Hand-over after the visit to a chip plant that runs sputtering chambers for 300 mm wafers (SEMI M1)

They need a cover ring: the loose wear ring round the wafer that catches stray metal and keeps it off everything below. They would take 400 a year. Clean running matters more than price, but it is a repeat purchase, so mid to premium.

**How it is used**
- With the pedestal down, the ring rests on the lower shield. The wafer comes in underneath. The rising pedestal then carries wafer and ring up.
- The ceramic deposition ring on the pedestal has a 343 mm rim, edge broken 0.5 mm, and a flat land running inward from it. Nothing below the rim is wider. The wafer's face is 4 mm above the land.
- The shield has an upright band: 373 mm bore, 4 mm thick, 30 mm tall, edges broken 0.5 mm. At the top of travel the land stops 9.5 mm above the band.
- Pedestal and band can be 0.5 mm out of line. The robot places wafers within 0.3 mm.

**What they ask**
- The ring centres itself at every lift and never touches the wafer.
- No straight path for metal past the ring during sputtering.
- At most 6 mm above the wafer's face, 450 mm across and 5 kg.
- Fitted by two gloved hands without tools, from up to 5 mm off centre.
- Holds 1 mm of film on its top without flaking.
- Survives ten cleanings. Their cleaning house uses hot caustic.
- Works at 20 to 300 °C in argon and nitrogen plasma, with a base pressure of 1e-8 mbar.

We are a precision turning shop. This volume won't pay for shaped dies, and we have nobody for hand fitting.

The designer's answer:

**What the ring has to do**

The ring has two resting places, the shield's band and the deposition ring, and nothing holds it in either except its weight. The forces are small. The hard parts are position, hot and cold, and keeping film off the faces that touch.

I make it one turned section with no holes, screws or joints, since each of those would trap gas or shed film. From the bore outward it has a lip over the deposition ring, a flat seat, an inner skirt, a groove open downward, and an outer skirt. Heights below are from the bottom of the outer skirt; the top is at 36 mm.

**Straddling the band**

A plate with only an inner skirt would be lighter. Raised, though, it would leave an open slit between plate and band, facing the metal outside. With a skirt on each side of the band, metal would have to travel down, under, up and over.

The groove runs from 368 to 394 mm diameter and its roof is at 26 mm. The roof rests on the band when the pedestal is down, which leaves 4 mm under the outer skirt on a 30 mm band. The seat is at 27.5 mm, 1.5 mm above the roof, so a land that stops 9.5 mm above the band lifts the ring 8 mm. The outer skirt then still overlaps the band by 18 mm and the inner one, which ends 3 mm higher, by 15 mm.

The inner skirt has 2.5 mm of radial room inside the band, so that is how far off centre the lowered ring can lie.

**Centring without wedging**

Add 0.5 mm between pedestal and band, and the deposition ring may arrive 3.0 mm off centre. Pins would need blind holes, which trap gas. I use a taper inside the inner skirt, 12 mm high and 15° from the axis, opening from 344 to 350.4 mm. It accepts (350.4 − 343)/2 = 3.7 mm.

A 45° taper would be much shorter, but it may tip the ring instead of sliding it. I assume dry friction of 0.5 and a weight of 41 N. For a push P square to the taper, the ring slides when P(cos α − 0.5 sin α) = 0.5 × (41 − P(sin α + 0.5 cos α)). The upward part of the push is then 13 N at 15° and 25 N at 45°. The ring tips about the far side of the band at 41 × 187/358.5 = 21 N. At 5° the same gathering would take 37 mm of height, more than the whole ring.

The taper must not carry the ring. A 15° cone locks once friction passes tan 15° = 0.27. So the load goes to a flat seat, with 0.5 mm of side gap round the rim. An alumina deposition ring at 300 °C under a cold cover ring grows by 343 × 7.3e-6 × 280 = 0.7 mm in diameter, and 0.15 mm a side stays open. The seat runs from 332 to 344 mm. After its edge radii and the rim's broken edge, contact is 4.5 mm wide when centred and about 3.9 mm at full float.

**The lip and the wafer**

Resting the ring on the land close to the wafer would save the lip, but film would reach the contact and bond the two rings. I put the seat far out and let the lip hang over the land without touching it. The gap is 1.75 mm under the finished lip, and the slot is about 13.75 mm long. A straight line past the wafer's edge and under the rounded lip strikes the land about 5.5 mm outside that edge. The step wall that guards the seat is 16 mm outside it.

The lip is 6.5 mm thick. That takes a 5 mm radius on the nose and 1 mm underneath, with a short straight bore between. The finished top is 4.75 mm above the wafer's face.

The bore is turned to 305 mm and finishes at 304.5 mm. The wafer enters it near the top of the taper, where the ring is already nearly centred, and the closest pass is about 1.3 mm. A small bore takes 0.2 mm of that, bore position 0.1, taper tolerance 0.05 and the robot 0.3, leaving about 0.6 mm. A 303 mm bore would lose another 1 mm and touch.

**Metal, and a surface that holds film**

Solid aluminium is light and easy to turn, but hot caustic would eat it. Stainless steel survives the bath. This section is about 925 cm³, though, so steel would weigh 925 × 8.0 = 7.4 kg. Thinned to 5 kg, its walls would be 0.68 as thick, with 0.68³ × 193/105 = 58% of the bending stiffness of titanium at full thickness. It also expands nearly twice as much. I choose titanium grade 2: 925 × 4.51 = 4.2 kg.

Blasted bare metal holds a thin film, but I don't trust it with 1 mm. I add 0.25 mm of arc-sprayed aluminium. It is rough enough for film to key into and soft enough to yield under the film's stress. Caustic dissolves it and frees the film, and the titanium stays. The spray covers top, nose, shoulder, outer wall and the lip's underside out to 326 mm. It stops 3 mm short of the step wall, so seat, taper and groove stay bare. The shoulder has an 8 mm radius, because sharp edges shed flakes and start arcs.

**Landing it by hand**

The outer skirt reaches the band first and limits the offset to (394 − 381)/2 = 6.5 mm. The inner skirt's outside is tapered 15° over 16 mm, down to 359.4 mm at its end. That gathers (373 − 359.4)/2 = 6.8 mm, so whatever the outer skirt admits, the inner one can lead in.

The roof's corners have 1 mm radii, which keeps it flat from 370 to 392 mm. The band bears on that flat up to 2 mm off centre. Misalignment, seat float and growth with both rings hot use about 1.7 mm.

**Turning 400 a year**

The only bought part is a seamless rolled ring with a plain rectangular section and 3 mm of stock a side. Cut from a solid disc, 52% of the metal would leave as the centre slug. Even so, the blank weighs about 12 kg and two thirds becomes chips. Shaped dies would save some of that, but not at this volume.

We rough both sides on the vertical lathe, degrease, and stress relieve in vacuum at about 540 °C so that the finished ring stays round. Seat, taper and groove are finished in one chucking, because their positions depend on each other. The groove is 13 mm wide and 26 mm deep, which a tool can still reach. The ring is then turned over, located on its seat, and the top is finished. After that come masking, blasting, spraying, inspection, washing, a vacuum bake at 150 °C to dry the porous layer, and bagging.

In the chamber the shield goes in first, then the deposition ring. With the pedestal down, the cover ring is lowered over the band, rough face up. One lift cycle centres it.

**Check against the brief**

- Self-centring: met in geometry, 3.7 mm of reach for 3.0 mm of offset. Sliding in vacuum is to be tested. By the sum above, the ring tips at a friction of about 0.8, which bare titanium can reach there; the rubbing faces would then need a hard coating, which isn't in the model yet.
- Wafer never touched: met for a new ring, about 0.6 mm at worst, less any play of the deposition ring on the pedestal. Film on the bore wall eats into this, and 1 mm of it, as on the top, would touch. Its thickness there must be worked out before release, and the bore opened if need be; clearance at the end of a kit's life is to be tested.
- No straight path: met, with at least 15 mm of overlap when raised, and the lip slot inside.
- Height above wafer: met, 4.75 mm, or 5.75 mm under 1 mm of film. The nose still hides part of the target from the wafer's edge, and the effect on film thickness there is to be tested.
- Across: met, 408.5 mm with its sprayed layer. Mass: met, 4.2 kg.
- Fitting from 5 mm off centre: met in geometry, 6.5 mm. With very high dry friction the ring can stop on the lead-in, so the fitter must see that it lies level. Placed by hand at the full 2.5 mm off centre, it sits partly on a roof radius until the first lift. No tools are needed, as nothing fastens it. The gloved grip isn't shown: only 4 mm stays free under the outer skirt, so setting down and lifting out must be tried.
- 1 mm of film: to be tested.
- Ten caustic cleanings: to be tested. Each one dissolves the sprayed aluminium, so the ring must be sprayed again, with seat flatness (0.05 mm) checked each time. Aluminium dissolving in hot caustic can also charge the titanium with hydrogen, so we must ask for the bath's strength and temperature and measure the uptake. Acids with fluoride must be kept away from titanium.
- 300 °C: met for the clearances, which stay open. Life in argon and nitrogen plasma: to be tested. Base pressure: to be tested, since the sprayed layer is porous.
- Dies and hand fitting: none needed. Masking is still hand work.
- Price: not costed.

design.py (build123d, millimetres) builds the pieces and their assembly, and ends with product, the parts list, where each made piece names the folder of its shop programs. Its other words: bodies: what moves as one, the first standing still; order: each copy with the way it comes from, and how far; part_of: the larger machine; yearly: how many are made in a year; spec: the ratings, loads, sizes and flows of such a product; tolerances: datums, sizes and fits that matter, by piece.

FILE: design.py
"""Cover ring of a sputtering chamber for 300 mm wafers."""
from math import radians, tan

from build123d import *


MATERIAL = "titanium grade 2"  # the metal under the sprayed layer
SPRAY_T = 0.25  # rough aluminium on top, lip and outer wall holds stray film
WORKING_C = [20, 300]  # heated by the plasma, cooled by radiation
BAKE_C = 150  # drives the water out of the porous layer

# What the ring meets in the chamber; only the wafer has a public standard.
WAFER_D = 300
DEPOSITION_RING_D = 343  # rim broken 0.5; its flat land runs in under the lip, 4 below the wafer's face
SHIELD_BAND_BORE_D = 373  # the lower shield's upright band, 4 thick, edges broken 0.5
SIDE_GAP = 0.5  # room for a hot deposition ring
BAND_GAP = 2.5  # keeps the lowered ring within the taper's reach
LIP_GAP = 1.75  # sprayed lip to land: a long slot that opens below the wafer keeps film off the seat

# Sizes are those of the turned metal, before the sprayed layer.
BORE_D = WAFER_D + 5
OUTSIDE_D = 408
SHOULDER_R = 8
NOSE_R = 5
HEIGHT = 36

LIP_T = 6.5  # overhangs the deposition ring without touching it
LIP_R = 1  # under the nose and at the lip's root
STEP_D = 332  # wall from the lip down to the seat
STEP_H = LIP_GAP + SPRAY_T
BARE_MARGIN = 3  # the sprayed layer ends under the lip, this far short of the step wall
SEAT_D = DEPOSITION_RING_D + 2 * SIDE_GAP  # carries the raised ring
SEAT_R = 0.5  # both edges of the seat
SEAT_FLAT = 0.05  # flatness, as turned and as sprayed
TAPER_ANGLE = 15  # centres the ring as the pedestal rises
TAPER_H = 12
GROOVE_INNER_D = SHIELD_BAND_BORE_D - 2 * BAND_GAP  # the groove straddles the band
GROOVE_OUTER_D = 394
GROOVE_DEPTH = 26  # its roof rests on that band while the pedestal is down
GROOVE_R = 1  # leaves the band on the flat of the roof when the ring is hot and off centre
LEAD_ANGLE = 15  # the inner skirt's outside leads the ring over the band
LEAD_H = 16  # gathers all the offset that the outer skirt allows
INNER_SKIRT_Z = 3  # the inner skirt ends above the outer one
INNER_SKIRT_R = 2
OUTER_SKIRT_R = 3

LIP_Z = HEIGHT - LIP_T
SEAT_Z = LIP_Z - STEP_H
TAPER_Z = SEAT_Z - TAPER_H
MOUTH_D = SEAT_D + 2 * TAPER_H * tan(radians(TAPER_ANGLE))
LEAD_Z = INNER_SKIRT_Z + LEAD_H
LEAD_D = GROOVE_INNER_D - 2 * LEAD_H * tan(radians(LEAD_ANGLE))

# The ring as delivered, with its sprayed layer.
MASK_D = STEP_D - 2 * BARE_MARGIN
SPRAYED_BORE_D = BORE_D - 2 * SPRAY_T
SPRAYED_BORE_LIMIT = 0.4  # plus or minus
LIP_GAP_LIMIT = 0.25  # plus or minus

# Faces that are inspected.
ON_SEAT = [(STEP_D + SEAT_D) / 4, 0, SEAT_Z]
ON_MOUTH = [MOUTH_D / 2, 0, (INNER_SKIRT_Z + TAPER_Z) / 2]
ON_SKIRT = [GROOVE_INNER_D / 2, 0, (LEAD_Z + GROOVE_DEPTH) / 2]
ON_BORE = [BORE_D / 2, 0, (LIP_Z + LIP_R + HEIGHT - NOSE_R) / 2]
UNDER_LIP = [(BORE_D + STEP_D) / 4, 0, LIP_Z]
ON_ROOF = [(GROOVE_INNER_D + GROOVE_OUTER_D) / 4, 0, GROOVE_DEPTH]

# Corners of the section, in order round it: diameter, height, radius.
CORNERS = {
    "shoulder": (OUTSIDE_D, HEIGHT, SHOULDER_R),
    "nose": (BORE_D, HEIGHT, NOSE_R),
    "lip edge": (BORE_D, LIP_Z, LIP_R),
    "lip root": (STEP_D, LIP_Z, LIP_R),
    "seat edge": (STEP_D, SEAT_Z, SEAT_R),
    "seat root": (SEAT_D, SEAT_Z, SEAT_R),
    "taper mouth": (MOUTH_D, TAPER_Z, INNER_SKIRT_R),
    "inner skirt in": (MOUTH_D, INNER_SKIRT_Z, INNER_SKIRT_R),
    "inner skirt out": (LEAD_D, INNER_SKIRT_Z, INNER_SKIRT_R),
    "lead-in top": (GROOVE_INNER_D, LEAD_Z, INNER_SKIRT_R),
    "roof in": (GROOVE_INNER_D, GROOVE_DEPTH, GROOVE_R),
    "roof out": (GROOVE_OUTER_D, GROOVE_DEPTH, GROOVE_R),
    "outer skirt in": (GROOVE_OUTER_D, 0, OUTER_SKIRT_R),
    "outer skirt out": (OUTSIDE_D, 0, OUTER_SKIRT_R),
}


def ring_section():
    """The radial section: x is the radius, y the height."""
    with BuildSketch() as section:
        Polygon(*[(d / 2, z) for d, z, _ in CORNERS.values()], align=None)
        for d, z, radius in CORNERS.values():
            fillet(section.vertices().sort_by_distance((d / 2, z, 0))[0], radius)
    return section.face()


def make_cover_ring():
    section = ring_section()
    with BuildPart() as ring:
        with BuildSketch(Plane.XZ):
            add(section)
        revolve(axis=Axis.Z)
    return ring.part


if __name__ == "__main__":
    cover_ring = make_cover_ring()
    assembly = Compound(children=[
        Location((0, 0, 0)) * cover_ring,  # Cover ring-1
    ])

product = {
    "name": "PVD chamber cover ring",
    "yearly": 400,
    "part_of": "PVD sputtering chamber",
    # Seat, inner skirt and groove stay bare turned titanium; one finish is named
    "pieces": {"Cover ring": {"folder": "cover_ring", "material": MATERIAL, "finish": "matt sprayed aluminium"}},
    "bodies": {"ring": ["Cover ring-1"]},
    "order": [{"put": ["Cover ring-1"]}],
    "tolerances": {"Cover ring": {  # before spraying
        "general": "ISO 2768-mK",
        "datums": [ON_SEAT, ON_MOUTH],
        "features": [
            {"at": ON_SEAT, "place": SEAT_FLAT, "ra": 0.8},  # the datum itself: its flatness
            {"at": ON_MOUTH, "size": [-0.1, 0.1], "ra": 0.8},  # holds all up the taper, cut in the same pass
            {"at": ON_SKIRT, "size": [-0.1, 0.1], "position": 0.1},
            {"at": ON_BORE, "size": [-0.3, 0.3], "position": 0.2},
            {"at": UNDER_LIP, "place": 0.2},
            {"at": ON_ROOF, "place": 0.1, "ra": 1.6},
        ],
    }},
    "spec": {
        "size": [OUTSIDE_D, OUTSIDE_D, HEIGHT],
        "grams": 4200,
        "wafer": WAFER_D,
        "mates": [
            ["Cover ring-1", "deposition ring seat", [0, 0, SEAT_Z], [0, 0, -1]],
            ["Cover ring-1", "lower shield groove", [0, 0, GROOVE_DEPTH], [0, 0, -1]],
        ],
        "vacuum": ["Cover ring-1"],  # wholly within the vacuum: it seals nothing and bears no pressure
        "wetted": ["Cover ring-1"],  # by process gas and plasma
        "meets": ["Ar plasma", "N2 plasma", "sputtered metal"],
        "mbar": 1e-8,
        "bake_c": BAKE_C,
        "range_c": WORKING_C,
        "celsius": WORKING_C,
    },
}
